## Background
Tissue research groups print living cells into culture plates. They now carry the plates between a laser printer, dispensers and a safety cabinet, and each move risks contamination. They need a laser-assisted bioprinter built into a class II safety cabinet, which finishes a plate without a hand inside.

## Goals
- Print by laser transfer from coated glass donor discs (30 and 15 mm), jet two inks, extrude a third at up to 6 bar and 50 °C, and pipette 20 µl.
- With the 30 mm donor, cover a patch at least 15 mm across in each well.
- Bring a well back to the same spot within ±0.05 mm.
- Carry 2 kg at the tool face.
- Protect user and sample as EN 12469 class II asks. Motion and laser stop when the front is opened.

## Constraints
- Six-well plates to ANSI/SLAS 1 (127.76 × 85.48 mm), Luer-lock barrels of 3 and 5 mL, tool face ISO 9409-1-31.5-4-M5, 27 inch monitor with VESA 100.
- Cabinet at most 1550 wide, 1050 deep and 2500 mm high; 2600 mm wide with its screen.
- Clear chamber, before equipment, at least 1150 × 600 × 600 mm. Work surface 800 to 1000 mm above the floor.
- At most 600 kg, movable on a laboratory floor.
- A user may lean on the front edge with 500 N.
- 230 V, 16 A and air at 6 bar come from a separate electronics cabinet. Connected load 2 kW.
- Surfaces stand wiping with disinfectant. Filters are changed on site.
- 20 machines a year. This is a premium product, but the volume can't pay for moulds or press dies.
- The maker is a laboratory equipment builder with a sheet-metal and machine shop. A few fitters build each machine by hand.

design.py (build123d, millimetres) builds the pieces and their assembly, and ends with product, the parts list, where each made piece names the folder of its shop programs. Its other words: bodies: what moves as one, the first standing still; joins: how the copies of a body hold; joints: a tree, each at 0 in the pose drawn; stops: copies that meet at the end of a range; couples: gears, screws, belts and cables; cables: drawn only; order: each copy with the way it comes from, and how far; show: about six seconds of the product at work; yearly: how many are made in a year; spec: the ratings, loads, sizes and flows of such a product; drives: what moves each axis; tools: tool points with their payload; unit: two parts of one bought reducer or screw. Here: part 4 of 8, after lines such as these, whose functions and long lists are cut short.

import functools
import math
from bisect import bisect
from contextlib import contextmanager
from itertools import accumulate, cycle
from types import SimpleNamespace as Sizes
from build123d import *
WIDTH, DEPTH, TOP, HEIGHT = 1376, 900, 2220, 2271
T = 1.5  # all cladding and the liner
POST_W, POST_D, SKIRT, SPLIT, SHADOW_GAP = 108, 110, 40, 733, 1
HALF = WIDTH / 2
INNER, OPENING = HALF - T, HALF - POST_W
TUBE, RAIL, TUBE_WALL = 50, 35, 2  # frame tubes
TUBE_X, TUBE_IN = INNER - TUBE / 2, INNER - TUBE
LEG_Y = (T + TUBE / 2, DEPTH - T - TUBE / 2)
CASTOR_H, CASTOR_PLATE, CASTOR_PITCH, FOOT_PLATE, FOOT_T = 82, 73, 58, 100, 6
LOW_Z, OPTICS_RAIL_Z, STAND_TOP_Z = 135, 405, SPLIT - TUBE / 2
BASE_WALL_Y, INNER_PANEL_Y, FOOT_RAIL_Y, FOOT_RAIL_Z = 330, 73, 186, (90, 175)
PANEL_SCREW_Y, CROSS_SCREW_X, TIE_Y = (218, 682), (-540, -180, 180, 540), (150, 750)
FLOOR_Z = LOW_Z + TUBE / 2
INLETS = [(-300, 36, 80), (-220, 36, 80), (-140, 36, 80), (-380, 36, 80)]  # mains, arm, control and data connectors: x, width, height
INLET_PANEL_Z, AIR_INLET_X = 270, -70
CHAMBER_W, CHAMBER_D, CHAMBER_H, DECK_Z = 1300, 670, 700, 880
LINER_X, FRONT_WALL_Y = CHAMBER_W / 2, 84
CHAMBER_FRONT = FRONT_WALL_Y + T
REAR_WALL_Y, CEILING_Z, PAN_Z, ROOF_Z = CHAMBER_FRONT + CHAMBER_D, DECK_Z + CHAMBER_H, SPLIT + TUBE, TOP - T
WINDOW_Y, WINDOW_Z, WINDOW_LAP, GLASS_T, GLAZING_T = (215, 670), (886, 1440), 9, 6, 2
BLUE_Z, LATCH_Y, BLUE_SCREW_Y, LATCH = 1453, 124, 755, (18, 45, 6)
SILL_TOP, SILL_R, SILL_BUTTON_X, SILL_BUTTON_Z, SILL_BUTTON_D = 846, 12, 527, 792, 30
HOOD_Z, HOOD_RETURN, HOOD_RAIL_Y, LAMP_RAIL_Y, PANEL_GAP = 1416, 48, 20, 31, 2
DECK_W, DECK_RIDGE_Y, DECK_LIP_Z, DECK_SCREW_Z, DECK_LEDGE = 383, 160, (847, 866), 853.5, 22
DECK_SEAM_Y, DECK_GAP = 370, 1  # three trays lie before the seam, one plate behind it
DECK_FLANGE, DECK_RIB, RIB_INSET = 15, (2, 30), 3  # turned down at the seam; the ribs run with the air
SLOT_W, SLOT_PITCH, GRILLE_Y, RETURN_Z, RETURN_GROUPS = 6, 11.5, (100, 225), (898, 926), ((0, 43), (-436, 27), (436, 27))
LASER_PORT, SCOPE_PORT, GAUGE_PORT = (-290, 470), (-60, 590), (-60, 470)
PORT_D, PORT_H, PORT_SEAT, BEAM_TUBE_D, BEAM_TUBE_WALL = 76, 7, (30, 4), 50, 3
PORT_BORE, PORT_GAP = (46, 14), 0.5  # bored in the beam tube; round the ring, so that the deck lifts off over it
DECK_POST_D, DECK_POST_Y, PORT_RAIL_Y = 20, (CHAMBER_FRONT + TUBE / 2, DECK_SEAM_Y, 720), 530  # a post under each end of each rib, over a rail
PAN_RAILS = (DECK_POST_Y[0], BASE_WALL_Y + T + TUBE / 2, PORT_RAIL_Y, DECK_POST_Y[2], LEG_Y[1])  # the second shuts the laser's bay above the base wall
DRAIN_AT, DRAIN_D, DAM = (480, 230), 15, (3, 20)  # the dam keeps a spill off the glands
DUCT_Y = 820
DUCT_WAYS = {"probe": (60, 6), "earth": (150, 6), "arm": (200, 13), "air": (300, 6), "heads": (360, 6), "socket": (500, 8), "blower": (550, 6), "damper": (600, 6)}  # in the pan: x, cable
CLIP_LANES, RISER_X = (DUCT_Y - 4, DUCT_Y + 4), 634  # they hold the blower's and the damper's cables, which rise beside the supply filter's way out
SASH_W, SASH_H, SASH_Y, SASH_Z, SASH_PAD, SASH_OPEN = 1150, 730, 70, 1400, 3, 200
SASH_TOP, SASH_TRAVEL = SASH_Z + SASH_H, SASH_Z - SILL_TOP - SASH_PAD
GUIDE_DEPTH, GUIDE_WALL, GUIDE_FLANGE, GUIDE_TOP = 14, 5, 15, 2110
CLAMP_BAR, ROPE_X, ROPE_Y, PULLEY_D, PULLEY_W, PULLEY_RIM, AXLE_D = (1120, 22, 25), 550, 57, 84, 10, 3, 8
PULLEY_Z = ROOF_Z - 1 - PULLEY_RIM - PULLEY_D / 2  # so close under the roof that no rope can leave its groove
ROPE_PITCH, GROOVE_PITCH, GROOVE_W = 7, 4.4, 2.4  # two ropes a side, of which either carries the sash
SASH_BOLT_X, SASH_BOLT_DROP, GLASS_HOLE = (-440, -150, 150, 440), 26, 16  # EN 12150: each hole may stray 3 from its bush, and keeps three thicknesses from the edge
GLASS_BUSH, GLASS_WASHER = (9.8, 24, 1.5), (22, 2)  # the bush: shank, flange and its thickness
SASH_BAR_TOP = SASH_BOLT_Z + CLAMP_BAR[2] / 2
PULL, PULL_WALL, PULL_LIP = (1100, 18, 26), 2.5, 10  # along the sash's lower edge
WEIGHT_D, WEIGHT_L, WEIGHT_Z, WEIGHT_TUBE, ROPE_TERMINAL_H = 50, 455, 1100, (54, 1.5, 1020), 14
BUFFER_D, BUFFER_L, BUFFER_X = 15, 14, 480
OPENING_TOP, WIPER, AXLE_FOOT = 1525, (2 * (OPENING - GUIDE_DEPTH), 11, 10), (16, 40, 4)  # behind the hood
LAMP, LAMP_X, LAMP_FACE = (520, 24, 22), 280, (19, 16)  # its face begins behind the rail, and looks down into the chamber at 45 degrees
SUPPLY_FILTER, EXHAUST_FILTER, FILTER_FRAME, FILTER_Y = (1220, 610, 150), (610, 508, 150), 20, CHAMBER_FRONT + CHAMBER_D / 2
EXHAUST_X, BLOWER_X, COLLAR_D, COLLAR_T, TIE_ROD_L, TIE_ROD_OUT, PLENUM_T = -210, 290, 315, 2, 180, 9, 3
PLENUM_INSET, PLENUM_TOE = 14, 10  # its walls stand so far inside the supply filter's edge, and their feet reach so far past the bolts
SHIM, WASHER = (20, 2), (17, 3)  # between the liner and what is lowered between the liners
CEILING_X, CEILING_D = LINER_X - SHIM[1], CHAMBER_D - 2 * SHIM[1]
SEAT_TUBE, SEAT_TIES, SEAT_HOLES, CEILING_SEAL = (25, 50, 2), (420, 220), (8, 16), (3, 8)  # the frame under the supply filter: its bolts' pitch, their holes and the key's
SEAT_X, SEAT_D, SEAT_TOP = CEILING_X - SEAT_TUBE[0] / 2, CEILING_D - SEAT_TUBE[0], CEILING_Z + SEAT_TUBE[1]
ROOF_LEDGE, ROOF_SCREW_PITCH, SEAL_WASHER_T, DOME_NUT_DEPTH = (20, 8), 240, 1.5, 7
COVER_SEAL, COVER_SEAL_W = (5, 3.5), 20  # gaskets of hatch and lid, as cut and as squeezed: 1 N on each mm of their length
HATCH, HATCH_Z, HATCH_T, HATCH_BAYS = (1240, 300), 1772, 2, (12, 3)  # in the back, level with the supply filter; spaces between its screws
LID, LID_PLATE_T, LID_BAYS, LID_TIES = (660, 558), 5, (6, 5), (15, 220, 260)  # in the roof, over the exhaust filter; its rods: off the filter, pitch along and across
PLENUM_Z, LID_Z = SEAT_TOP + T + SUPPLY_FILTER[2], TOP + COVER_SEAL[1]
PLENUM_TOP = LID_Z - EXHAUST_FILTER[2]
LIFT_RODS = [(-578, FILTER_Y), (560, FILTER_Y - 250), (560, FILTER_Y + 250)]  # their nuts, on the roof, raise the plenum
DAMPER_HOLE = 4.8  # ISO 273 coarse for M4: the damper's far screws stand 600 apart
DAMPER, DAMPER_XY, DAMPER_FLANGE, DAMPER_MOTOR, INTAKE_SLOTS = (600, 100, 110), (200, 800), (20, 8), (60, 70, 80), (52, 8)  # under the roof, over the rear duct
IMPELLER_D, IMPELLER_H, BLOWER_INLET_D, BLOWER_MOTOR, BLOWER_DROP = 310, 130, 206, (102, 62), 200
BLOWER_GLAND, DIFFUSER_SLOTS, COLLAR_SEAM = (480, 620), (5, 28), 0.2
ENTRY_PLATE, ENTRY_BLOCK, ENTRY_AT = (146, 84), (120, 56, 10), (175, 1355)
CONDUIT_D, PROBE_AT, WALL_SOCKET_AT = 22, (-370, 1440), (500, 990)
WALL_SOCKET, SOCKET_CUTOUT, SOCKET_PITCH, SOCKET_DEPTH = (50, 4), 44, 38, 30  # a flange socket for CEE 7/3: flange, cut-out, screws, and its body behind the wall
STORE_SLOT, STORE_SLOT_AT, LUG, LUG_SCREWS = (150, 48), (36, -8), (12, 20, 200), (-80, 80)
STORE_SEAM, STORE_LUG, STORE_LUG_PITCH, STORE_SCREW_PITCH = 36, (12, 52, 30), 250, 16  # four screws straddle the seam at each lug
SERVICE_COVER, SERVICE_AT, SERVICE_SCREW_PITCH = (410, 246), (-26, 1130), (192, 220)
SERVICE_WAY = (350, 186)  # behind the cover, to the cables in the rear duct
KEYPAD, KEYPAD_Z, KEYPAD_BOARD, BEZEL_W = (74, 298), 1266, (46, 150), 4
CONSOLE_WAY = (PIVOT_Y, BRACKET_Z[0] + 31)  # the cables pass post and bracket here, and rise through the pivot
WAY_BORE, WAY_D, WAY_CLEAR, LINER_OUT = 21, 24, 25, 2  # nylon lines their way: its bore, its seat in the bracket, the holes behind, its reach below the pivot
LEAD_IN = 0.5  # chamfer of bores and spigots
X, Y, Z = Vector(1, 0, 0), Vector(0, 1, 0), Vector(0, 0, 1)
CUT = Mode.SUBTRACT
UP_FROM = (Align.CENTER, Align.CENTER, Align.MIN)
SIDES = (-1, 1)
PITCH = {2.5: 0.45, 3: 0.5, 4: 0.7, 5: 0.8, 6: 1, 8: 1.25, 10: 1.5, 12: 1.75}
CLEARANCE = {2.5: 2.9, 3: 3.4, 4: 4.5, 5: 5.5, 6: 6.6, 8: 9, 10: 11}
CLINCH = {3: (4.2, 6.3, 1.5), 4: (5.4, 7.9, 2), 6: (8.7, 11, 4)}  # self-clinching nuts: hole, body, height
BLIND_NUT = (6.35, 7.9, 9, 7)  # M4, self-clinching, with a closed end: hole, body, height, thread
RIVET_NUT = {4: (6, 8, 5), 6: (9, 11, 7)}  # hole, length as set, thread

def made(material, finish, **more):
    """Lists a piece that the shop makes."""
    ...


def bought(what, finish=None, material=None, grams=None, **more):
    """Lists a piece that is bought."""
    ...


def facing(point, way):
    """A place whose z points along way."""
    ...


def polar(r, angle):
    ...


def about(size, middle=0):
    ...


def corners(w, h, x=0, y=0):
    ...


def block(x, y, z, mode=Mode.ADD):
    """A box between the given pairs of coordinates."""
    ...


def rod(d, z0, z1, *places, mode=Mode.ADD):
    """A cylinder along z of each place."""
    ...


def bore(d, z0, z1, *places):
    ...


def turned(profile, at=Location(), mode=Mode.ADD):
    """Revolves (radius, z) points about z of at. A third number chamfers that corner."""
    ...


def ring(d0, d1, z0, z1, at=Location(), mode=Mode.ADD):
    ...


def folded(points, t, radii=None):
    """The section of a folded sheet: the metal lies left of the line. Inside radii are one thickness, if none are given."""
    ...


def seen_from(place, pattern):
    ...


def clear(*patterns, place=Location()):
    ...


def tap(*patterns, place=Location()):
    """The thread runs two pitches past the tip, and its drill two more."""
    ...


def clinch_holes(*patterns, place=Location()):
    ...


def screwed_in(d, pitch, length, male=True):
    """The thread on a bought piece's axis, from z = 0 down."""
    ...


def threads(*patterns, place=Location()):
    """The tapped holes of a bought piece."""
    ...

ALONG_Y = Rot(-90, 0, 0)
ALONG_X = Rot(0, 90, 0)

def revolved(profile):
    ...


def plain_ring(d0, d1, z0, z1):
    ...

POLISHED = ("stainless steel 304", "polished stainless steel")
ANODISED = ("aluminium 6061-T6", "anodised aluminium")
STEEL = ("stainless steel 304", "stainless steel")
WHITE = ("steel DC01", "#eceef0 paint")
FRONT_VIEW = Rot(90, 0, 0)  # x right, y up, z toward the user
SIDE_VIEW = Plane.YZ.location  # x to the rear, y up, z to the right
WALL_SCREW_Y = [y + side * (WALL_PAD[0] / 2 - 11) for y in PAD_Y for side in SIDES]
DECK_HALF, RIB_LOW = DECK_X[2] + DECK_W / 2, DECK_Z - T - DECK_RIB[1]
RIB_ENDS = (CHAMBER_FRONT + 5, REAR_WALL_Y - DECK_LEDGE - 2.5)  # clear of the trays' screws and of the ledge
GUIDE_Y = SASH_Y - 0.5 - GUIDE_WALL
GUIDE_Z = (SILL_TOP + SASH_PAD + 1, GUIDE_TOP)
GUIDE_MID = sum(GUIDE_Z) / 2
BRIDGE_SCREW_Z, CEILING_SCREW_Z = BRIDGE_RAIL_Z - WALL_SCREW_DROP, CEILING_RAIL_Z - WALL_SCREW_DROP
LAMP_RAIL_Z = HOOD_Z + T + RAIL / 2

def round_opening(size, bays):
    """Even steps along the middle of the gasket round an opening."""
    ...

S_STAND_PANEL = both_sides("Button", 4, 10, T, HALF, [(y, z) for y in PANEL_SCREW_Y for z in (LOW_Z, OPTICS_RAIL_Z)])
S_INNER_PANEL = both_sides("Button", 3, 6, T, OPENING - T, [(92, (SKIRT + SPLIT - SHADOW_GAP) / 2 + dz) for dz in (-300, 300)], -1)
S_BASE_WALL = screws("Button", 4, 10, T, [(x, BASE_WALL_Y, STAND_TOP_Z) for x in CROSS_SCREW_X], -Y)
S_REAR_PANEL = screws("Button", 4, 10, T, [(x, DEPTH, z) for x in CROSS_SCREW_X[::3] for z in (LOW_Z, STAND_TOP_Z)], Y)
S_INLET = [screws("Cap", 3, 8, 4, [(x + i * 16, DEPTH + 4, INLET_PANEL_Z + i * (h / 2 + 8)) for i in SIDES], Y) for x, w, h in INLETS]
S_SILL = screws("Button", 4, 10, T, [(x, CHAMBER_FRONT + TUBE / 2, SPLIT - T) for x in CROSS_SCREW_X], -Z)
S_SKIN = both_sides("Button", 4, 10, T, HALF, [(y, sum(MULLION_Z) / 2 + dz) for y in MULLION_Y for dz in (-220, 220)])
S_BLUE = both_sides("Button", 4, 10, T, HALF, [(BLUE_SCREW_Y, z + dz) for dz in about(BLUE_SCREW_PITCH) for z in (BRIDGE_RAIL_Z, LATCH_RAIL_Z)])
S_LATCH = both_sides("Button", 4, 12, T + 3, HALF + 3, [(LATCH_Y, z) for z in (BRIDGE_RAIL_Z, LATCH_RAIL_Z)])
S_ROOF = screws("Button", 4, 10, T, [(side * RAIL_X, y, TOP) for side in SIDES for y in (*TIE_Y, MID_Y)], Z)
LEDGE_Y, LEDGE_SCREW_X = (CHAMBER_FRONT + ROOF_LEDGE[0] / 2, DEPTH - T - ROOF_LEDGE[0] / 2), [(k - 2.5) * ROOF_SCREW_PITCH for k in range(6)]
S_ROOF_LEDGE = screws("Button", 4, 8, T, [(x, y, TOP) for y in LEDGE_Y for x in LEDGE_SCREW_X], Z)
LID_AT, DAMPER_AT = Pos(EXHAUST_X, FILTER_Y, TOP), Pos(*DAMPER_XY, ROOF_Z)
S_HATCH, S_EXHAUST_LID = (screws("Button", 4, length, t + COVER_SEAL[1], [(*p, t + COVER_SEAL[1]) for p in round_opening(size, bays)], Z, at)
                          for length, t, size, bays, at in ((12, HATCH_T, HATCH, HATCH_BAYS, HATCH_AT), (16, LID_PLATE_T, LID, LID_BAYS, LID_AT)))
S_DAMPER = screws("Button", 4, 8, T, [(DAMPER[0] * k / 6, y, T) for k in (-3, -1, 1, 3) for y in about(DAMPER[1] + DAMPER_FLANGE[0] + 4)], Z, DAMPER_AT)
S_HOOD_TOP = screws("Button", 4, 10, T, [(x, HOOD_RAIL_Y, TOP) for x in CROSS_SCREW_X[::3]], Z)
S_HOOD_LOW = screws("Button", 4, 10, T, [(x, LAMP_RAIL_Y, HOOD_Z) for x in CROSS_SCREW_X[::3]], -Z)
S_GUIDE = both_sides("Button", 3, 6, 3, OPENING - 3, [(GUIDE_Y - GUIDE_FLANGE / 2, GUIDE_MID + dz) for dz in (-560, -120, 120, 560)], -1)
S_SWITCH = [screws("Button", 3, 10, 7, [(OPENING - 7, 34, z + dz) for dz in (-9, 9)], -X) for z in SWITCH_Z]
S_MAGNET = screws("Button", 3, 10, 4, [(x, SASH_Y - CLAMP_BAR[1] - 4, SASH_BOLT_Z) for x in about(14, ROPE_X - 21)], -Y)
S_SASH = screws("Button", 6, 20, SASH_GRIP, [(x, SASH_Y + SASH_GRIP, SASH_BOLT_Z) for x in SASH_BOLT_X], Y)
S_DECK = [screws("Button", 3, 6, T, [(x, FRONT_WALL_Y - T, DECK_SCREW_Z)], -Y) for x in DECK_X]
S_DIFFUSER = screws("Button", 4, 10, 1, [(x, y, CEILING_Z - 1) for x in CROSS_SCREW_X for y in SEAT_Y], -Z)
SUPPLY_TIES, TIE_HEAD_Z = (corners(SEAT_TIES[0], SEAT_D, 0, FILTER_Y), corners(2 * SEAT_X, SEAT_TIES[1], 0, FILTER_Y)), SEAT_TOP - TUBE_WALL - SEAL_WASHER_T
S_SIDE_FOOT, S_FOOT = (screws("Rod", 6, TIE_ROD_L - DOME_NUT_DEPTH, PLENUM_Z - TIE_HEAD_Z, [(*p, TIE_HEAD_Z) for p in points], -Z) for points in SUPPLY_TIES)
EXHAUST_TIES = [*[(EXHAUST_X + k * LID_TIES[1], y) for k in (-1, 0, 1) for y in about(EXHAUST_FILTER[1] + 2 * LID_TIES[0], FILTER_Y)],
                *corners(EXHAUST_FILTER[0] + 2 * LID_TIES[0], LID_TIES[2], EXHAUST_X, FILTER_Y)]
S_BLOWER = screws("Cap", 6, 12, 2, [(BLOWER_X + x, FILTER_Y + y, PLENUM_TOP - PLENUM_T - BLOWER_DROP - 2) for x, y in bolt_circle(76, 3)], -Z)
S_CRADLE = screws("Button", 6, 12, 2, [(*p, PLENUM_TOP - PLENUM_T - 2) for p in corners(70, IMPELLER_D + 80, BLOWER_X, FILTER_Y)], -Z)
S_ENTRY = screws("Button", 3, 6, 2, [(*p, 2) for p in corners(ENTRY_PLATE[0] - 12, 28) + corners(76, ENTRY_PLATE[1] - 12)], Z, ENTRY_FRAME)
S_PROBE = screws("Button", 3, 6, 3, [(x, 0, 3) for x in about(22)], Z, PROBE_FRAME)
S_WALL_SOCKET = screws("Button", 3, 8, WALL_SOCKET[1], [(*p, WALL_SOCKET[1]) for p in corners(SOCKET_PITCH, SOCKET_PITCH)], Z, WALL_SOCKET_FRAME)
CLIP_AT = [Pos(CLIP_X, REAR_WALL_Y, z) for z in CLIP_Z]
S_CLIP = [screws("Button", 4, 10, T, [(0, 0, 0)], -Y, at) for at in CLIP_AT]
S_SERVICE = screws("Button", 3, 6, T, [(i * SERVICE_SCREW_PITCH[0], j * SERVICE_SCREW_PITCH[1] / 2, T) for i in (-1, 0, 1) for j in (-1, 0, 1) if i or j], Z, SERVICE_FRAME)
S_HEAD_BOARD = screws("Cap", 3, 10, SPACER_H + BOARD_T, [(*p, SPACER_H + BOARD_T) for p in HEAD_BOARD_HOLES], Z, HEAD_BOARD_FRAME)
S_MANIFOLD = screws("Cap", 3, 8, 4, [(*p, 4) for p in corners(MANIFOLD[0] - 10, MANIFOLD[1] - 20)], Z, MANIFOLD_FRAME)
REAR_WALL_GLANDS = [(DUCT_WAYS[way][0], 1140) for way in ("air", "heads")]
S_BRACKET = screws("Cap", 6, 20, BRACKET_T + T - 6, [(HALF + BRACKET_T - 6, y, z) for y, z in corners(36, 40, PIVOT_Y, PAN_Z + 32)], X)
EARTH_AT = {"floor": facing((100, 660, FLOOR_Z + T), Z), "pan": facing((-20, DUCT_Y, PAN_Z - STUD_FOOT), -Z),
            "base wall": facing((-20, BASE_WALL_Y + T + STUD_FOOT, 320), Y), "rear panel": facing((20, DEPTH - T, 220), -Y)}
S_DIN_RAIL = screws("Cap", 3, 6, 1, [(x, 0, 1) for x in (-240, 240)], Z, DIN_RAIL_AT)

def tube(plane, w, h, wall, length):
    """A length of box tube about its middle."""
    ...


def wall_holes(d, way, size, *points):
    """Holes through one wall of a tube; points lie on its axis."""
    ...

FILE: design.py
@made("stainless steel 316", "stainless steel")
def make_beam_tube():
    r, seat, top = BEAM_TUBE_D / 2, PORT_BORE[0] / 2, DECK_Z - T - PAN_Z - T
    return revolved([(r - BEAM_TUBE_WALL, 0), (r, 0), (r, top), (seat + 0.6, top), (seat, top - 2), (seat, top - PORT_BORE[1]), (r - BEAM_TUBE_WALL, top - PORT_BORE[1])])


@made(*STEEL)
def make_deck_post():
    with BuildPart() as part:
        rod(DECK_POST_D, 0, RIB_LOW - PAN_Z - T)
    return part.part


def lug():
    with BuildPart() as part:
        Box(LUG[0], LUG[2], LUG[1], align=UP_FROM)
        bore(4, -LUG[0], LUG[0], *[facing((0, y, LUG[1] / 2), X) for y in LUG_SCREWS])
    return part.part


@made(*STEEL)
def make_box_lug():
    return lug()


@made(*STEEL)
def make_store_box_lug():
    t, h, w = STORE_LUG
    with BuildPart() as part:
        Box(t, w, h, align=UP_FROM)
        bore(3, -t, t, *[facing((0, y, z), X) for y, z in corners(STORE_SCREW_PITCH, STORE_SCREW_PITCH, 0, STORE_SEAM)])
    return part.part


# ================================================================ Sheet metal
def sheet(x, y, t=T, r=0):
    """A flat blank on z = 0, between the given pairs of coordinates."""
    with BuildSketch() as blank:
        with Locations((sum(x) / 2, sum(y) / 2)):
            RectangleRounded(x[1] - x[0], y[1] - y[0], r) if r else Rectangle(x[1] - x[0], y[1] - y[0])
    extrude(blank.sketch, t)


def window(x, y, r=3, plane=Plane.XY):
    """A cut-out, square to the plane."""
    with BuildSketch() as cut:
        with Locations((sum(x) / 2, sum(y) / 2)):
            RectangleRounded(abs(x[1] - x[0]), abs(y[1] - y[0]), r)
    extrude(plane * cut.sketch, 10, both=True, mode=CUT)


def slots(points, length, plane=Plane.XY, reach=10, width=SLOT_W):
    """Air slots, with their length along the plane's y."""
    slot = Solid.extrude(slot_face(length, width).face(), Z * 2 * reach)
    add([plane.location * Pos(*p, -reach) * slot for p in points], mode=CUT)


def slot_face(length, width):
    with BuildSketch() as slot:
        SlotOverall(length, width, rotation=90)
    return slot.sketch


def row(count, middle=0, pitch=SLOT_PITCH):
    return [middle + (k - (count - 1) / 2) * pitch for k in range(count)]


STAND_CLAD = (SKIRT, SPLIT - SHADOW_GAP)
SHELL_CLAD = (SPLIT + 2 * SHADOW_GAP, ROOF_Z)
STAND_POST_AT = [Pos(side * (HALF - POST_W / 2), 0, 0) for side in SIDES]
BETWEEN_POSTS = (POST_D + SHADOW_GAP, DEPTH - POST_D - SHADOW_GAP)


@made(*STEEL)
def make_foot_plate():
    with BuildPart() as part:
        sheet(about(FOOT_PLATE), about(FOOT_PLATE), FOOT_T, 4)
        bore(6, 0, FOOT_T, *corners(CASTOR_PITCH, CASTOR_PITCH))
    return part.part


@bought("levelling castor, 50 mm wheel, 250 kg", "light grey paint", "aluminium A380", 620)
def make_castor():
    with BuildPart() as part:
        with Locations((0, 0, CASTOR_H - 4)):
            Box(CASTOR_PLATE, CASTOR_PLATE, 4, align=UP_FROM)
        turned([(0, 28), (33, 28, 3), (33, CASTOR_H - 4), (0, CASTOR_H - 4)])
        turned([(0, 0), (21, 0, 2), (21, 14), (9, 14), (9, 28), (0, 28)], Pos(21, 0, 0))  # levelling pad
        turned([(0, -12), (25, -12, 2), (25, 12, 2), (0, 12)], Pos(-23, 0, 26) * ALONG_Y)  # wheel
        bore(CLEARANCE[6], CASTOR_H - 4, CASTOR_H, *corners(CASTOR_PITCH, CASTOR_PITCH))
    return part.part


@made(*STEEL)
def make_stand_post():
    w = POST_W / 2
    with BuildPart() as part:
        extrude(folded([(-w, POST_D), (-w, 0), (w, 0), (w, POST_D)], T), (STAND_CLAD[1] - STAND_CLAD[0]) / 2, both=True)
        clinch_holes(S_INNER_PANEL[1], place=STAND_POST_AT[1] * Pos(0, 0, sum(STAND_CLAD) / 2))
    return part.part


@made(*STEEL)
def make_stand_corner():
    with BuildPart() as part:
        extrude(Pos(0, 0, STAND_CLAD[0]) * folded([(0, -POST_D), (0, 0), (-POST_D, 0)], T), STAND_CLAD[1] - STAND_CLAD[0], dir=Z)
    return part.part


@made(*STEEL)
def make_foot_rail():
    (z0, z1), y0, y1 = FOOT_RAIL_Z, FOOT_RAIL_Y, BASE_WALL_Y
    with BuildPart() as part:
        extrude(Plane.YZ * folded([(y1, z0), (y1, z1), (y0, z1), (y0, z0)], T), TUBE_IN, both=True)
    return part.part


@made(*STEEL)
def make_base_floor():
    with BuildPart() as part:
        sheet(about(2 * TUBE_IN - 1), (BASE_WALL_Y + TUBE / 2, LEG_Y[1]), r=3)
        clinch_holes(S_DIN_RAIL, place=Pos(0, 0, FLOOR_Z))
        bore(4, -5, 5, Pos(0, 0, -FLOOR_Z) * EARTH_AT["floor"])
    return part.part


STAND_PANEL_AT = [Pos(side * (HALF - T / 2) - T / 2, 0, 0) * SIDE_VIEW for side in SIDES]
INNER_PANEL_AT = [Pos(side * (OPENING - T / 2) - T / 2, 0, 0) * SIDE_VIEW for side in SIDES]
LINER_AT = [Pos(side * (LINER_X + T / 2) - T / 2, 0, 0) * SIDE_VIEW for side in SIDES]
BASE_WALL_AT, REAR_PANEL_AT, FRONT_WALL_AT = (Pos(0, y, 0) * FRONT_VIEW for y in (BASE_WALL_Y + T, DEPTH, CHAMBER_FRONT))


@made(*STEEL)
def make_stand_panel():
    with BuildPart() as part:
        sheet(BETWEEN_POSTS, STAND_CLAD, r=1)
        clear(S_STAND_PANEL[1], place=STAND_PANEL_AT[1])
    return part.part


@made(*WHITE)
def make_inner_panel():
    with BuildPart() as part:
        sheet((INNER_PANEL_Y, BASE_WALL_Y - 0.5), (SKIRT + 4, PAN_Z - 2), r=1)
        window((0, PAN_RAILS[0] + TUBE / 2 + 2), (SPLIT - 3, PAN_Z + 10), 2)
        window((FOOT_RAIL_Y - 1, BASE_WALL_Y + 10), (FOOT_RAIL_Z[0] - 1, FOOT_RAIL_Z[1] + 1), 2)
        clear(S_INNER_PANEL[1], place=INNER_PANEL_AT[1])
    return part.part


@made(*WHITE)
def make_base_wall():
    with BuildPart() as part:
        sheet(about(2 * OPENING), (FOOT_RAIL_Z[1] - 40, SPLIT - 3), r=1)
        clear(S_BASE_WALL, place=BASE_WALL_AT)
    return part.part


@made(*WHITE)
def make_rear_panel():
    with BuildPart() as part:
        sheet(about(WIDTH - 2 * BETWEEN_POSTS[0]), (LOW_Z - TUBE / 2, STAND_CLAD[1]), r=1)
        for x, w, h in INLETS:
            window(about(w, x), about(h, INLET_PANEL_Z))
        bore(12.5, 0, T, (AIR_INLET_X, INLET_PANEL_Z))
        slots([(x, z) for x in row(16, 300, 20) for z in (260, 600)], 70)
        clear(S_REAR_PANEL, place=REAR_PANEL_AT)
        clinch_holes(*S_INLET, place=REAR_PANEL_AT)
        bore(4, -5, 5, REAR_PANEL_AT.inverse() * EARTH_AT["rear panel"])
    return part.part


@made(*STEEL)
def make_drain_pan():
    with BuildPart() as part:
        sheet(about(CHAMBER_W), (CHAMBER_FRONT, DEPTH - T))
        bore(BEAM_TUBE_D - 2 * BEAM_TUBE_WALL, 0, T, LASER_PORT, SCOPE_PORT, GAUGE_PORT)
        bore(20, 0, T, *[(x, DUCT_Y) for x, d in DUCT_WAYS.values()])
        bore(DRAIN_D, 0, T, DRAIN_AT)
    return part.part


@made(*STEEL)
def make_pan_dam():
    with BuildPart() as part:
        Box(CHAMBER_W, *DAM, align=UP_FROM)
    return part.part


@bought("drain ball valve DN15 with weld end and blanking cap", "stainless steel", "stainless steel 316", 210)
def make_drain_valve():
    r = DRAIN_D / 2
    with BuildPart() as part:
        turned([(0, -48), (13, -48, 1), (13, -38), (16, -38), (16, -12), (r + 4, -12), (r + 4, 0), (r, 0), (r, -18), (0, -18)])
        rod(10, 14, 26, facing((0, 0, -25), -X))
        block((-29, -26), (-60, 8), about(14, -25))  # lever
    return part.part


@made(*POLISHED)
def make_liner_side():
    with BuildPart() as part:
        sheet((CHAMBER_FRONT, DEPTH - T), (PAN_Z, ROOF_Z))
        window(WINDOW_Y, WINDOW_Z)
        bore(CLEARANCE[6], 0, T, *[(y, BRIDGE_SCREW_Z) for y in WALL_SCREW_Y], *[(y, CEILING_SCREW_Z) for y in WALL_SCREW_Y[1:3]])
    return part.part


BUFFER_AT = [facing((side * BUFFER_X, FRONT_WALL_Y, SASH_TOP + BUFFER_D / 2), -Y) for side in SIDES]
AXLE_AT = [facing((side * (ROPE_X + PULLEY_D / 2), ROPE_Y, PULLEY_Z), Y) for side in SIDES]


@made(*STEEL)
def make_front_wall():
    with BuildPart() as part:
        sheet(about(CHAMBER_W + 2 * T), (PAN_Z, ROOF_Z))
        window(about(2 * OPENING), (DECK_LIP_Z[1] - 6, OPENING_TOP))
        clinch_holes(*S_DECK, place=FRONT_WALL_AT)
        bore(CLINCH[3][0], -5, 5, *[FRONT_WALL_AT.inverse() * at for at in BUFFER_AT])
        bore(AXLE_FOOT[0] + 0.4, 0, T, *[(side * (ROPE_X + PULLEY_D / 2), PULLEY_Z) for side in SIDES])
    return part.part


REAR_WALL_AT = Pos(0, REAR_WALL_Y, 0)
REAR_WALL_FACE = Plane(FRONT_VIEW)
ON_REAR_WALL = (S_ENTRY, S_PROBE, S_WALL_SOCKET, S_HEAD_BOARD, S_MANIFOLD, S_SERVICE)


@made(*POLISHED)
def make_rear_wall():
    ledge = DECK_Z - 2 * T
    with BuildPart() as part:
        extrude(Plane.YZ * folded([(-DECK_LEDGE, ledge), (T, ledge), (T, CEILING_SCREW_Z + 18)], T), LINER_X, both=True)
        slots([(x, sum(RETURN_Z) / 2) for middle, count in RETURN_GROUPS for x in row(count, middle)], RETURN_Z[1] - RETURN_Z[0], REAR_WALL_FACE)
        window(about(ENTRY_BLOCK[0] - 10, ENTRY_AT[0]), about(ENTRY_BLOCK[1] - 12, ENTRY_AT[1]), plane=REAR_WALL_FACE)
        window(about(SERVICE_WAY[0], SERVICE_AT[0]), about(SERVICE_WAY[1], SERVICE_AT[1]), 10, REAR_WALL_FACE)
        bore(20, -5, 5, *[FRONT_VIEW * Pos(*p) for p in REAR_WALL_GLANDS])
        bore(SOCKET_CUTOUT, -5, 5, FRONT_VIEW * Pos(*WALL_SOCKET_AT))
        clear(*S_CLIP, place=REAR_WALL_AT)
        bore(12.5, -5, 5, FRONT_VIEW * Pos(*PROBE_AT))
        clinch_holes(*ON_REAR_WALL, place=REAR_WALL_AT)
    return part.part


@made(*POLISHED)
def make_deck_strip():
    w = LINER_X - DECK_HALF - DECK_GAP
    with BuildPart() as part:
        sheet(about(w), (CHAMBER_FRONT, REAR_WALL_Y - 2))
        slots([(y, 0) for y in row(12, sum(GRILLE_Y) / 2 + 20)], w - 24, Plane(Rot(0, 0, 90)))
    return part.part


TRAY_END, PLATE_START = about(DECK_GAP, DECK_SEAM_Y)


@made(*POLISHED)
def make_deck_tray():
    front = FRONT_WALL_Y - T
    with BuildPart() as part:
        extrude(Plane.YZ * folded([(TRAY_END, DECK_Z - DECK_FLANGE), (TRAY_END, DECK_Z), (DECK_RIDGE_Y, DECK_Z), (front, DECK_LIP_Z[1]), (front, DECK_LIP_Z[0])], T), DECK_W / 2, both=True)
        slots([(x, sum(GRILLE_Y) / 2) for x in row(32)], GRILLE_Y[1] - GRILLE_Y[0], Plane.XY.offset(DECK_Z), 18)
        clear(S_DECK[1])
    return part.part


@made(*POLISHED)
def make_deck_plate():
    with BuildPart() as part:
        extrude(Plane.YZ * folded([(REAR_WALL_Y - 2, DECK_Z), (PLATE_START, DECK_Z), (PLATE_START, DECK_Z - DECK_FLANGE)], T), DECK_HALF, both=True)
        bore(PORT_D + 2 * PORT_GAP, DECK_Z - T, DECK_Z, LASER_PORT, GAUGE_PORT, SCOPE_PORT)
    return part.part


def deck_rib(*top):
    """It stands on edge under the deck and on the posts. top: its upper corners from front to rear, as y and drop."""
    with BuildPart() as part:
        with BuildSketch():
            Polygon((top[0][0], 0), (top[-1][0], 0), *[(y, DECK_RIB[1] - drop) for y, drop in top[::-1]], align=None)
        extrude(amount=DECK_RIB[0])
    return part.part


@made(*STEEL)
def make_tray_rib():
    slope = math.atan2(DECK_Z - DECK_LIP_Z[1], DECK_RIDGE_Y - FRONT_WALL_Y + T)
    ridge, end = DECK_RIDGE_Y + T * math.tan(slope / 2), TRAY_END - T
    return deck_rib((RIB_ENDS[0], (ridge - RIB_ENDS[0]) * math.tan(slope)), (ridge, 0), (end - 2 * T, 0), (end, 2 * T))


@made(*STEEL)
def make_plate_rib():
    return deck_rib((PLATE_START + T, 2 * T), (PLATE_START + 3 * T, 0), (RIB_ENDS[1], 0))


@made(*STEEL)
def make_strip_rib():
    return deck_rib((RIB_ENDS[0], 0), (RIB_ENDS[1], 0))


@made(*STEEL)
def make_back():  # its flanges are the rear posts
    with BuildPart() as part:
        extrude(Pos(0, 0, SHELL_CLAD[0]) * folded([(HALF, -POST_D), (HALF, 0), (-HALF, 0), (-HALF, -POST_D)], T), SHELL_CLAD[1] - SHELL_CLAD[0], dir=Z)
        window(about(HATCH[0]), about(HATCH[1], HATCH_Z), 6, REAR_WALL_FACE)
        bore(BLIND_NUT[0], -10, 0, *seen_from(Pos(0, DEPTH, 0), S_HATCH))
    return part.part


def cover_blank(size, bays, t):
    """It laps an opening by the width of the gasket."""
    sheet(about(size[0] + 2 * COVER_SEAL_W), about(size[1] + 2 * COVER_SEAL_W), t, 6)
    bore(CLEARANCE[4], 0, t, *round_opening(size, bays))


def sponge_gasket(size, bays):
    with BuildPart() as part:
        cover_blank(size, bays, COVER_SEAL[0])
        window(about(size[0]), about(size[1]), 6)
    return part.part


@made(*STEEL)
def make_filter_hatch():
    with BuildPart() as part:
        cover_blank(HATCH, HATCH_BAYS, HATCH_T)
    return part.part


@made("foam", "black rubber")
def make_hatch_gasket():  # closed-cell EPDM sponge
    return sponge_gasket(HATCH, HATCH_BAYS)


@made(*STEEL)
def make_roof_ledge():
    with BuildPart() as part:
        Box(CHAMBER_W, *ROOF_LEDGE, align=(Align.CENTER, Align.CENTER, Align.MAX))
        bore(4, -ROOF_LEDGE[1], 0, *[(x, 0) for x in LEDGE_SCREW_X])
    return part.part


POST_WAYS = [(LAMP_RAIL_Y, LAMP_RAIL_Z + 60), (50, SILL_BUTTON_Z)]  # for cables: y, z


def cabinet_post(side):
    """A channel, with the slot through which the pulley reaches the sash's rope."""
    w = POST_W / 2
    legs = (POST_D, FRONT_WALL_Y)[::-side]
    extrude(Pos(0, 0, SHELL_CLAD[0]) * folded([(-w, legs[0]), (-w, 0), (w, 0), (w, legs[1])], T), SHELL_CLAD[1] - SHELL_CLAD[0], dir=Z)
    inner_leg = Plane.YZ.offset(-side * w)
    window((ROPE_Y - PULLEY_W / 2 - 16, ROPE_Y + PULLEY_W / 2 + 3), (PULLEY_Z - PULLEY_D / 2 - 8, TOP + 10), plane=inner_leg)
    bore(12, -5, 5, *[inner_leg.location * Pos(*p) for p in POST_WAYS])
    clinch_holes(S_GUIDE[side > 0], place=STAND_POST_AT[side > 0])


@made(*POLISHED)
def make_left_post():
    with BuildPart() as part:
        cabinet_post(-1)
    return part.part


@made(*POLISHED)
def make_right_post():
    at = STAND_POST_AT[1]
    with BuildPart() as part:
        cabinet_post(1)
        slots([(0, KEYPAD_Z)], KEYPAD[1] - 14, REAR_WALL_FACE, width=KEYPAD[0] - 14)
        bore(WAY_CLEAR, -5, 5, facing((POST_W / 2, *CONSOLE_WAY), X))
        clear(S_BRACKET, place=at)
        clinch_holes(*S_SWITCH, place=at)
    return part.part


@made(*POLISHED)
def make_window_panel():
    with BuildPart() as part:
        sheet(BETWEEN_POSTS, (SHELL_CLAD[0], BLUE_Z - SHADOW_GAP), r=1)
        window(WINDOW_Y, WINDOW_Z)
        clear(S_SKIN[1], place=STAND_PANEL_AT[1])
    return part.part


PANE_Y, PANE_Z = ((low - WINDOW_LAP, high + WINDOW_LAP) for low, high in (WINDOW_Y, WINDOW_Z))


@made("rubber EPDM", "black rubber")
def make_glazing_gasket():  # bonded to liner and pane
    with BuildPart() as part:
        sheet(PANE_Y, PANE_Z, GLAZING_T, 3)
        window(WINDOW_Y, WINDOW_Z)
    return part.part


@bought("toughened glass 6 mm with infrared-blocking film, dark", "#55608a glass", "glass", 4050)
def make_side_window():
    with BuildPart() as part:
        sheet(PANE_Y, PANE_Z, GLASS_T, 3)
    return part.part


@made("aluminium 5052-H32", "#25397f paint")
def make_blue_panel():
    with BuildPart() as part:
        sheet(BETWEEN_POSTS, (BLUE_Z, ROOF_Z), r=1)
        clear(S_BLUE[1], S_LATCH[1], place=STAND_PANEL_AT[1])
    return part.part


@bought("panel latch with captive screw seat", "white plastic", "PA6", 5)
def make_latch():
    with BuildPart() as part:
        sheet(about(LATCH[0]), about(LATCH[1], 9), LATCH[2], 2)
        bore(CLEARANCE[4], 0, LATCH[2])
        bore(9, 3, LATCH[2])
    return part.part


@made(*WHITE)
def make_sill():
    with BuildPart() as part:
        extrude(Plane.YZ * folded([(FRONT_WALL_Y - 2, SILL_TOP), (0, SILL_TOP), (0, SPLIT - T), (CHAMBER_FRONT + 38, SPLIT - T)], T, [SILL_R, T]), OPENING - PANEL_GAP, both=True)
        bore(SILL_BUTTON_D + 0.5, -5, 5, *[facing((side * SILL_BUTTON_X, 0, SILL_BUTTON_Z), Y) for side in SIDES])
        clear(S_SILL)
    return part.part


@bought("stainless push button M30 x 1.5, 24 V 1 A", "chrome", "stainless steel 304", 60, threads=screwed_in(SILL_BUTTON_D, 1.5, 9))
def make_sill_button():
    r = SILL_BUTTON_D / 2
    return revolved([(0, -28), (r - 3, -28), (r - 3, -9), (r, -9), (r, 0), (r + 5, 0), (r + 5, 4, 2), (r - 1, 4), (r - 1, 2), (r - 2, 2), (r - 2, 3.5, 0.5), (0, 3.5)])


@made("aluminium 5052-H32", WHITE[1])
def make_hood():
    with BuildPart() as part:
        extrude(Plane.YZ * folded([(HOOD_RETURN, TOP), (0, TOP), (0, HOOD_Z), (HOOD_RETURN, HOOD_Z)], T, [T, SILL_R]), OPENING - PANEL_GAP, both=True)
        clear(S_HOOD_TOP, S_HOOD_LOW)
    return part.part


@made(*STEEL)
def make_roof():
    count, width = INTAKE_SLOTS
    with BuildPart() as part:
        sheet(about(WIDTH), (0, DEPTH), r=3)
        window(about(2 * OPENING), (-10, HOOD_RETURN + SHADOW_GAP), 1)
        window(about(LID[0], EXHAUST_X), about(LID[1], FILTER_Y), 6)
        slots([(x, DAMPER_XY[1]) for x in row(count, DAMPER_XY[0])], DAMPER[1] - 4, width=width)
        bore(CLEARANCE[6], 0, T, *LIFT_RODS)
        bore(BLIND_NUT[0], 0, T, *[(EXHAUST_X + x, FILTER_Y + y) for x, y in round_opening(LID, LID_BAYS)])
        clear(S_ROOF, S_ROOF_LEDGE, place=Pos(0, 0, ROOF_Z))
        bore(DAMPER_HOLE, -T, 1, *seen_from(Pos(0, 0, ROOF_Z), S_DAMPER))
    return part.part


@made("aluminium 5052-H32", "aluminium")
def make_exhaust_lid():  # the exhaust filter's seat, drawn down on all four sides
    with BuildPart() as part:
        cover_blank(LID, LID_BAYS, LID_PLATE_T)
        bore(COLLAR_D - 2 * COLLAR_T, 0, LID_PLATE_T)
        bore(CLEARANCE[6], 0, LID_PLATE_T, *[(x - EXHAUST_X, y - FILTER_Y) for x, y in EXHAUST_TIES])
    return part.part


@made("foam", "black rubber")
def make_lid_gasket():  # closed-cell EPDM sponge
    return sponge_gasket(LID, LID_BAYS)

COLLAR_Z = LID_Z + LID_PLATE_T


@made("aluminium 5052-H32", "aluminium")
def make_exhaust_collar():
    with BuildPart() as part:
        ring(COLLAR_D - 2 * COLLAR_T, COLLAR_D, 0, HEIGHT - COLLAR_Z)
        block((0, COLLAR_D), about(COLLAR_SEAM), (0, HEIGHT - COLLAR_Z), CUT)  # welded
    return part.part


# ================================================================ Air path, all
FILTER_WINDOW = (about(SUPPLY_FILTER[0] - 2 * FILTER_FRAME), about(SUPPLY_FILTER[1] - 2 * FILTER_FRAME, FILTER_Y))
PLENUM_X, PLENUM_D = SUPPLY_FILTER[0] / 2 - PLENUM_INSET, SUPPLY_FILTER[1] - 2 * PLENUM_INSET


@made(*STEEL)
def make_ceiling():  # lies on top of its frame, so that the supply filter slides off it without a lift
    with BuildPart() as part:
        sheet(about(2 * CEILING_X - 2), about(CEILING_D - 2, FILTER_Y), r=3)
        window(*FILTER_WINDOW)
        bore(SEAT_HOLES[0], 0, T, *SUPPLY_TIES[0], *SUPPLY_TIES[1])
    return part.part


def seat_rail(length, tie_pitch):
    """One side of the mitred frame under the supply filter, along y, with its outside toward -x. Two bolts rise through it."""
    tube(Plane.XZ, *SEAT_TUBE, length + 2 * SEAT_TUBE[0])
    for side in SIDES:
        mitre(side * length / 2, -side * 45)
    for d, way in zip(SEAT_HOLES, (Z, -Z)):
        wall_holes(d, way, SEAT_TUBE[1], *[(0, y, 0) for y in about(tie_pitch)])


SEAT_Z = CEILING_Z + SEAT_TUBE[1] / 2


@made(*STEEL)
def make_filter_rail():
    with BuildPart() as part:
        seat_rail(2 * SEAT_X, SEAT_TIES[0])
        wall_holes(RIVET_NUT[4][0], -Z, SEAT_TUBE[1], *[(0, y, 0) for y in CROSS_SCREW_X])
    return part.part


def ceiling_rail(side):
    """It is screwed to the liner from inside."""
    with BuildPart() as part:
        seat_rail(SEAT_D, SEAT_TIES[1])
        for d, way in zip(SEAT_HOLES, (-X, X)):
            wall_holes(d, way, SEAT_TUBE[0], *[(0, side * (FILTER_Y - y), CEILING_SCREW_Z - SEAT_Z) for y in WALL_SCREW_Y[1:3]])
    return part.part


@made(*STEEL)
def make_left_ceiling_rail():
    return ceiling_rail(-1)


@made(*STEEL)
def make_right_ceiling_rail():
    return ceiling_rail(1)


@bought("self-adhesive closed-cell sealing tape 8 x 3", "light grey rubber", "foam", 25)
def make_ceiling_seal():
    t, h = CEILING_SEAL
    with BuildPart() as part:
        Box(2 * CEILING_X + 2 * t, CEILING_D + 2 * t, h, align=UP_FROM)
        Box(2 * CEILING_X, CEILING_D, h, align=UP_FROM, mode=CUT)
    return part.part


@bought("laminated shim washer 6.6 x 20 x 2, peeled to suit", "stainless steel", "stainless steel 304", 4)
def make_wall_shim():
    return plain_ring(CLEARANCE[6], SHIM[0], 0, SHIM[1])


@bought("heavy washer 6.4 x 17 x 3, DIN 7349", "stainless steel", "stainless steel 304", 4.6)
def make_large_washer():
    return plain_ring(6.4, WASHER[0], 0, WASHER[1])


@bought("bonded sealing washer for M6", "stainless steel", "stainless steel 304", 1)
def make_sealing_washer():
    return plain_ring(6.05, 14, 0, SEAL_WASHER_T)


@made("aluminium 5052-H32", "anodised aluminium")
def make_diffuser():
    notch = SEAT_HOLES[1] + 8
    with BuildPart() as part:
        sheet(about(2 * CEILING_X - 16), about(CEILING_D - 10, FILTER_Y), 1, 3)
        slots([(x, y) for x in row(DIFFUSER_SLOTS[1], 0, 42) for y in row(DIFFUSER_SLOTS[0], FILTER_Y, 114)], 100, width=18)
        for x, y in SUPPLY_TIES[0] + SUPPLY_TIES[1]:  # the key reaches the filter's bolts with the diffuser in place
            window(about(notch, x), about(notch, y))
        clear(S_DIFFUSER, place=Pos(0, 0, CEILING_Z - 1))
    return part.part


def filter_cassette(size):
    w, d, h = size
    with BuildPart() as part:
        Box(w, d, h, align=UP_FROM)
        for z in ((0, 12), (h - 38, h)):  # the pleated pack lies between
            block(about(w - 2 * FILTER_FRAME), about(d - 2 * FILTER_FRAME), z, CUT)
    return part.part


@bought("HEPA filter H14, 1220 x 610 x 150, with gaskets", "white", "card", 13000)
def make_supply_filter():
    return filter_cassette(SUPPLY_FILTER)


@bought("HEPA filter H14, 610 x 508 x 150, with gaskets", "white", "card", 6200)
def make_exhaust_filter():
    return filter_cassette(EXHAUST_FILTER)


PLENUM_AT = Pos(0, FILTER_Y, PLENUM_Z)
PLENUM_H = PLENUM_TOP - PLENUM_Z


@made("aluminium 5052-H32", "aluminium")
def make_plenum():
    x, foot, t = PLENUM_X, SEAT_X + PLENUM_TOE, PLENUM_T
    with BuildPart() as part:
        extrude(Plane.XZ * folded([(foot, t), (x, t), (x, PLENUM_H), (-x, PLENUM_H), (-x, t), (-foot, t)], t), PLENUM_D / 2 - t, both=True)
        top = Plane.XY.offset(PLENUM_H)
        window(about(EXHAUST_FILTER[0] - 2 * FILTER_FRAME, EXHAUST_X), about(EXHAUST_FILTER[1] - 2 * FILTER_FRAME), plane=top)
        bore(BLOWER_INLET_D, PLENUM_H - t, PLENUM_H, (BLOWER_X, 0))
        bore(20, PLENUM_H - t, PLENUM_H, (BLOWER_GLAND[0], BLOWER_GLAND[1] - FILTER_Y))
        clinch_holes(S_CRADLE, place=PLENUM_AT)
        bore(CLINCH[6][0], PLENUM_H - t, PLENUM_H, *[(x, y - FILTER_Y) for x, y in EXHAUST_TIES + LIFT_RODS])
        clinch_holes(S_FOOT, place=PLENUM_AT)
    return part.part


@made("aluminium 5052-H32", "aluminium")
def make_plenum_side():
    """Its foot lies on the supply filter's gasket, and takes two of the bolts."""
    y, foot, t = PLENUM_D / 2, SEAT_D / 2 + PLENUM_TOE, PLENUM_T
    with BuildPart() as part:
        extrude(Plane.YZ * folded([(foot, t), (y, t), (y, PLENUM_H)], t), PLENUM_X, both=True)
        clinch_holes(S_SIDE_FOOT, place=PLENUM_AT)
    return part.part


CRADLE_AT = Pos(BLOWER_X, FILTER_Y, PLENUM_TOP - PLENUM_T)


@made(*STEEL)
def make_blower_cradle():
    y, foot, low = IMPELLER_D / 2 + 20, IMPELLER_D / 2 + 55, -BLOWER_DROP - 2
    with BuildPart() as part:
        extrude(Plane.YZ * folded([(-foot, -2), (-y, -2), (-y, low), (y, low), (y, -2), (foot, -2)], 2), 60, both=True)
        bore(16, low, low + 2)
        clear(S_BLOWER, S_CRADLE, place=CRADLE_AT)
    return part.part


BLOWER = "EC motor 230 V 300 W, speed-controlled, with centrifugal fan wheel 310 mm"
BLOWER_AT = CRADLE_AT * Pos(0, 0, -BLOWER_DROP)


@bought(BLOWER, "aluminium", "aluminium A380", 3200, threads=threads(S_BLOWER, place=BLOWER_AT))
def make_blower_motor():
    r, h = BLOWER_MOTOR[0] / 2, BLOWER_MOTOR[1]
    with BuildPart() as part:
        turned([(0, 0), (r, 0, 2), (r, h), (40, h), (40, h + 40), (0, h + 40)])
        tap(S_BLOWER, place=BLOWER_AT)
    return part.part


@bought(BLOWER, "black plastic", "PA6-GF30", 1900)
def make_impeller():
    low, r = BLOWER_MOTOR[1] + 1, IMPELLER_D / 2
    top = low + IMPELLER_H
    with BuildPart() as part:
        turned([(40.1, low), (r, low), (r, low + 3), (46, low + 3), (46, low + 44, 4), (0, low + 44), (0, low + 39.1), (40.1, low + 39.1)])
        turned([(BLOWER_INLET_D / 2, top + 5), (BLOWER_INLET_D / 2, top - 12), (r, top - 30), (r, top - 27), (BLOWER_INLET_D / 2 + 3, top - 10), (BLOWER_INLET_D / 2 + 3, top + 5)])
        with BuildSketch(Plane.XY.offset(low + 1)):
            with PolarLocations(r - 28, 7):
                Rectangle(3, 70, rotation=35)
        extrude(amount=IMPELLER_H - 26)
        for angle in range(7):
            rod(8, low + 1, top - 14, polar(r - 42, angle * 360 / 7 + 9))
    return part.part


DAMPER_UNIT = "tight-closing air damper 600 x 100 with fail-shut actuator 24 V 15 W, 4 N m, 90 degrees in 1 s, and end switch"
BLADE_AT = DAMPER_AT * Pos(0, 0, -DAMPER[2] / 2)


@bought(DAMPER_UNIT, "aluminium", "aluminium 6063-T6", 2300, threads=threads(S_DAMPER, place=DAMPER_AT))
def make_damper():
    """With the sash shut it lets the exhaust's 0.12 m3/s into the rear duct at 14 Pa, ahead of both filters, so that no room air is drawn into the chamber."""
    (w, d, h), (rim, t), (length, across, high) = DAMPER, DAMPER_FLANGE, DAMPER_MOTOR
    with BuildPart() as part:
        block(about(w + 4), about(d + 4), (-h, 0))
        block(about(w + 2 * rim), about(d + 2 * rim), (-t, 0))
        block((w / 2, w / 2 + length), about(across), about(high, -h / 2))
        block(about(w), about(d), (-h, 0), CUT)
        bore(8.1, -w / 2 - 2, w / 2 + 20, facing((0, 0, -h / 2), X))
        tap(S_DAMPER, place=DAMPER_AT)
    return part.part


@bought(DAMPER_UNIT, "aluminium", "aluminium 6063-T6", 400)
def make_damper_blade():
    w, d, _ = DAMPER
    with BuildPart() as part:
        Box(w - 1, d - 1, 2)
        rod(8, -w / 2 - 2, w / 2 + 19.9, ALONG_X)
    return part.part


@bought("stand-off cable clip for two 6 mm cables, tapped M4", "stainless steel", "stainless steel 304", 40, threads=threads(S_CLIP[0], place=CLIP_AT[0]))
def make_cable_clip():
    lanes = [y - REAR_WALL_Y for y in CLIP_LANES]
    with BuildPart() as part:
        rod(10, T, lanes[0] - 5, ALONG_Y)
        block(about(10), (lanes[0] - 5, lanes[1] + 5), about(10))
        bore(6.2, -5, 5, *[(0, y) for y in lanes])
        tap(S_CLIP[0], place=CLIP_AT[0])
    return part.part


def clinch_nut(d):
    hole, body, h = CLINCH[d]
    return revolved([(d / 2, -0.9), (hole / 2, -0.9), (hole / 2, 0), (body / 2, 0), (body / 2, h), (d / 2, h)])


@bought("CLINCH M3", "stainless steel", "stainless steel 420")
def make_small_clinch_nut():
    return clinch_nut(3)


@bought("CLINCH M4", "stainless steel", "stainless steel 420")
def make_medium_clinch_nut():
    return clinch_nut(4)


@bought("CLINCH M6", "stainless steel", "stainless steel 420")
def make_large_clinch_nut():
    return clinch_nut(6)


@bought("blind self-clinching nut M4", "stainless steel", "stainless steel 420", 2, threads=[{"male": False, "d": 4, "pitch": PITCH[4], "from": (0, 0, -0.9), "to": (0, 0, BLIND_NUT[3])}])
def make_blind_clinch_nut():  # no air passes its thread
    hole, body, h, thread = BLIND_NUT
    return revolved([(2, -0.9), (hole / 2, -0.9), (hole / 2, 0), (body / 2, 0), (body / 2, h), (0, h), (0, thread + 0.5), (2, thread + 0.5)])


def rivet_nut(d):  # as set, with its bulge behind the wall; its sunk head is left off
    hole, length, thread = RIVET_NUT[d]
    bulge = [(hole / 2, -TUBE_WALL), (hole / 2 + 0.8, -TUBE_WALL), (hole / 2 + 0.8, thread - length), (hole / 2, thread - length)]
    return revolved([(hole / 2, 0), *bulge, (hole / 2, -length, 0.3), (d / 2, -length), (d / 2, thread - length), (d / 2 + 0.3, thread - length), (d / 2 + 0.3, 0)])


def rivet_thread(d):
    _, length, thread = RIVET_NUT[d]
    return [{"male": False, "d": d, "pitch": PITCH[d], "from": (0, 0, thread - length), "to": (0, 0, -length)}]


@bought("knurled flush rivet nut M4", "stainless steel", "stainless steel 304", 1, threads=rivet_thread(4), set=True)
def make_medium_rivet_nut():
    return rivet_nut(4)


@bought("knurled flush rivet nut M6", "stainless steel", "stainless steel 304", 3, threads=rivet_thread(6), set=True)
def make_large_rivet_nut():
    return rivet_nut(6)


def thin_nut(d, across_flats, height):
    with BuildPart() as part:
        with BuildSketch():
            RegularPolygon(across_flats / 2, 6, major_radius=False)
            Circle(d / 2, mode=CUT)
        extrude(amount=height)
    return part.part


@bought("lock nut M30 x 1.5", "nickel", "brass C360", 14, threads=screwed_in(SILL_BUTTON_D, 1.5, -4, male=False))
def make_button_nut():
    return thin_nut(SILL_BUTTON_D, 36, 4)


@bought("ISO4035 M12")
def make_inlet_nut():
    return thin_nut(12, 18, 6)


def barbed(hole, sheet_t=T):
    """The outline of a foot that snaps into a hole in a sheet."""
    r, behind = hole / 2 - 0.1, -sheet_t - 0.1
    return [(r - 0.2, behind - 4), (r + 0.5, behind), (r, behind), (r, 0)]


GLAND_NAME = {6: "Small gland", 8: "Medium gland", 13: "Large gland"}  # each is screwed down on its one cable


def gland(d, sheet_t=T):
    return revolved([(d / 2, -sheet_t - 4.1), *barbed(20, sheet_t), (13, 0), (13, 8, 1.5), (d / 2, 8)])


@bought("snap-in cable gland for a 20 mm hole, clamps 4 to 7 mm, IP67", "black plastic", "PA6", 9)
def make_small_gland():
    return gland(6)


@bought("snap-in cable gland for a 20 mm hole, clamps 6 to 10 mm, IP67", "black plastic", "PA6", 9)
def make_medium_gland():
    return gland(8)


@bought("snap-in cable gland for a 20 mm hole, clamps 8 to 13 mm, IP67", "black plastic", "PA6", 9)
def make_large_gland():
    return gland(13)


@bought("snap-in cable gland for a 20 mm hole in 3 mm sheet, clamps 4 to 7 mm, IP67", "black plastic", "PA6", 9)
def make_blower_gland():
    return gland(6, PLENUM_T)


@bought("rubber grommet for a 12 mm hole", "black rubber", "rubber EPDM", 1)
def make_grommet():
    return revolved([(4.5, -3), (6, -3, 0.4), (6, 0), (8, 0), (8, 1.5, 0.5), (4.5, 1.5)])


@bought("LED light bar 520 mm with 45 degree face, 24 V 12 W, 1300 lm", "white plastic", "PC", 210)
def make_lamp():
    front, (start, rise) = -LAMP[1] / 2, LAMP_FACE
    with BuildPart() as part:
        sheet(about(LAMP[0]), about(LAMP[1]), 3, 3)
        with BuildSketch(Plane.YZ):
            Polygon((front, 0), (start, 0), (start + rise, rise), (start + 2 * rise - LAMP[2], LAMP[2]), (front, LAMP[2]), align=None)
        extrude(amount=LAMP[0] / 2 - 18, both=True)
        bore(CLEARANCE[4], 0, 3, *[(side * (LAMP[0] / 2 - 8), 0) for side in SIDES])
    return part.part


# ================================================================ Sash
@bought("toughened glass 6 mm with infrared-blocking film", "clear", "glass", 12600)
def make_sash():
    with BuildPart() as part:
        sheet(about(SASH_W), (0, SASH_H), GLASS_T, 2)
        bore(GLASS_HOLE, 0, GLASS_T, *[(x, SASH_H - SASH_BOLT_DROP) for x in SASH_BOLT_X])
    return part.part


@bought("flanged insulating bush 6.2 x 9.8 x 6, flange 24", "white plastic", "PA6", 1)
def make_glass_bush():  # keeps the screw off the glass
    shank, flange, t = GLASS_BUSH
    return revolved([(3.1, 0.3), (shank / 2, 0.3, 0.3), (shank / 2, GLASS_T), (flange / 2, GLASS_T), (flange / 2, GLASS_T + t), (3.1, GLASS_T + t)])


@bought("large washer 6.6 x 22 x 2, DIN 440", "stainless steel", "stainless steel 304", 5.5)
def make_glass_washer():
    return plain_ring(CLEARANCE[6], GLASS_WASHER[0], -GLASS_WASHER[1], 0)


def pull_outline():
    """A channel: its upper leg lifts the shut sash, and its lip draws the open one down from behind the hood."""
    (_, depth, h), t = PULL, PULL_WALL
    return [(0, 0), (0, h), (-depth, h), (-depth, h - t), (-t, h - t), (-t, t), (-PULL_LIP, t), (-PULL_LIP, 0)]


@made("aluminium 6063-T6", "anodised aluminium")
def make_sash_pull():
    with BuildPart() as part:
        with BuildSketch(Plane.YZ):
            Polygon(*pull_outline(), align=None)
        extrude(amount=PULL[0] / 2, both=True)
    return part.part


GUIDE_AT = [Pos(side * OPENING, GUIDE_Y, GUIDE_MID) * Rot(0, 90 - side * 90, 0) for side in SIDES]
SASH_BAR_AT = Pos(0, SASH_Y, SASH_BAR_TOP)


def guide_outline():
    slot, back = GLASS_T + 1, SASH_W / 2 + 1.5 - OPENING
    return [(0, -GUIDE_FLANGE), (0, slot + 2 * GUIDE_WALL), (-GUIDE_DEPTH, slot + 2 * GUIDE_WALL), (-GUIDE_DEPTH, slot + GUIDE_WALL), (back, slot + GUIDE_WALL),
            (back, GUIDE_WALL), (-GUIDE_DEPTH, GUIDE_WALL), (-GUIDE_DEPTH, 0), (-3, 0), (-3, -GUIDE_FLANGE)]


@made("HDPE", "black plastic")
def make_sash_guide():
    with BuildPart() as part:
        with BuildSketch():
            Polygon(*guide_outline(), align=None)
        extrude(amount=(GUIDE_Z[1] - GUIDE_Z[0]) / 2, both=True)
        clear(S_GUIDE[1], place=GUIDE_AT[1])
    return part.part


@made(*ANODISED)
def make_sash_bar():
    with BuildPart() as part:
        Box(*CLAMP_BAR, align=(Align.CENTER, Align.MAX, Align.MAX))
        ends = corners(2 * ROPE_X, ROPE_PITCH, 0, ROPE_Y - SASH_Y)
        bore(4, -12, 0, *ends)  # M4 for the ropes' ends
        bore(3.3, -14, 0, *ends)
        tap(S_MAGNET, S_SASH, place=SASH_BAR_AT)
    return part.part


@bought("coded magnet for the safety switch, with foot", "yellow plastic", "PBT-GF30", 22)
def make_sash_magnet():  # it passes 4 from their faces
    tip, front = OPENING - 7 - 4, -CLAMP_BAR[1]
    with BuildPart() as part:
        block((ROPE_X - 36, tip), (front - 4, front), (-CLAMP_BAR[2], 0))
        block((tip - 14, tip), (front - 23, front), (-CLAMP_BAR[2], 0))
        clear(S_MAGNET, place=SASH_BAR_AT)
    return part.part


@bought("self-adhesive pile seal 10 x 11", "dark grey plastic", "felt", 20)
def make_sash_wiper():  # the glass presses it in by 3
    with BuildPart() as part:
        Box(*WIPER, align=(Align.CENTER, Align.MAX, Align.MIN))
    return part.part


@made("rubber EPDM", "light grey rubber")
def make_sash_pad():
    with BuildPart() as part:
        sheet(about(SASH_W - 24), about(12), SASH_PAD, 1)
    return part.part


@bought("rubber buffer 15 x 14 with M3 stud", "black rubber", "rubber NR", 5, threads=[{"male": True, "d": 3, "pitch": 0.5, "from": (0, 0, 0), "to": (0, 0, -6)}])
def make_buffer():
    return revolved([(0, -6), (1.5, -6), (1.5, 0), (BUFFER_D / 2, 0), (BUFFER_D / 2, BUFFER_L, 1), (0, BUFFER_L)])


@made("free-cutting steel 11SMnPb30", "zinc steel")
def make_counterweight():
    with BuildPart() as part:
        rod(WEIGHT_D, 0, WEIGHT_L)
        ends = [(0, y) for y in about(ROPE_PITCH)]
        bore(4, WEIGHT_L - 12, WEIGHT_L, *ends)  # M4 for the ropes' ends
        bore(3.3, WEIGHT_L - 14, WEIGHT_L, *ends)
    return part.part


@made("acetal (POM)", "white plastic")
def make_pulley():
    r, w, hole = PULLEY_D / 2, PULLEY_W / 2, AXLE_D / 2 + 0.05
    with BuildPart() as part:
        turned([(hole, -w), (r + PULLEY_RIM, -w, 0.3), (r + PULLEY_RIM, w, 0.3), (hole, w)])
        for z in about(GROOVE_PITCH):
            ring(PULLEY_D - 2, PULLEY_D + 4 * PULLEY_RIM, *about(GROOVE_W, z), mode=CUT)
    return part.part


AXLE_GROOVE = (-PULLEY_W / 2 - 0.95, -PULLEY_W / 2 - 0.2)


@made(*STEEL)
def make_pulley_axle():
    r, shoulder, wall = AXLE_D / 2, PULLEY_W / 2 + 0.2, CHAMBER_FRONT - ROPE_Y
    (g0, g1), (neck, foot, t) = AXLE_GROOVE, AXLE_FOOT
    return revolved([(0, g0 - 2), (r, g0 - 2, LEAD_IN), (r, g0), (3, g0), (3, g1), (r, g1), (r, shoulder), (neck / 2, shoulder), (neck / 2, wall), (foot / 2, wall), (foot / 2, wall + t, LEAD_IN), (0, wall + t)])


@bought("DIN6799 6")
def make_clip():
    with BuildPart() as part:
        ring(6, 12, 0, 0.7)
        block(about(5.26), (0, 7), (0, 0.7), CUT)
    return part.part


def switch_case():
    with BuildPart() as part:
        sheet(about(14), about(30), 7, 2)
        bore(CLEARANCE[3], 0, 7, (0, -9), (0, 9))
    return part.part
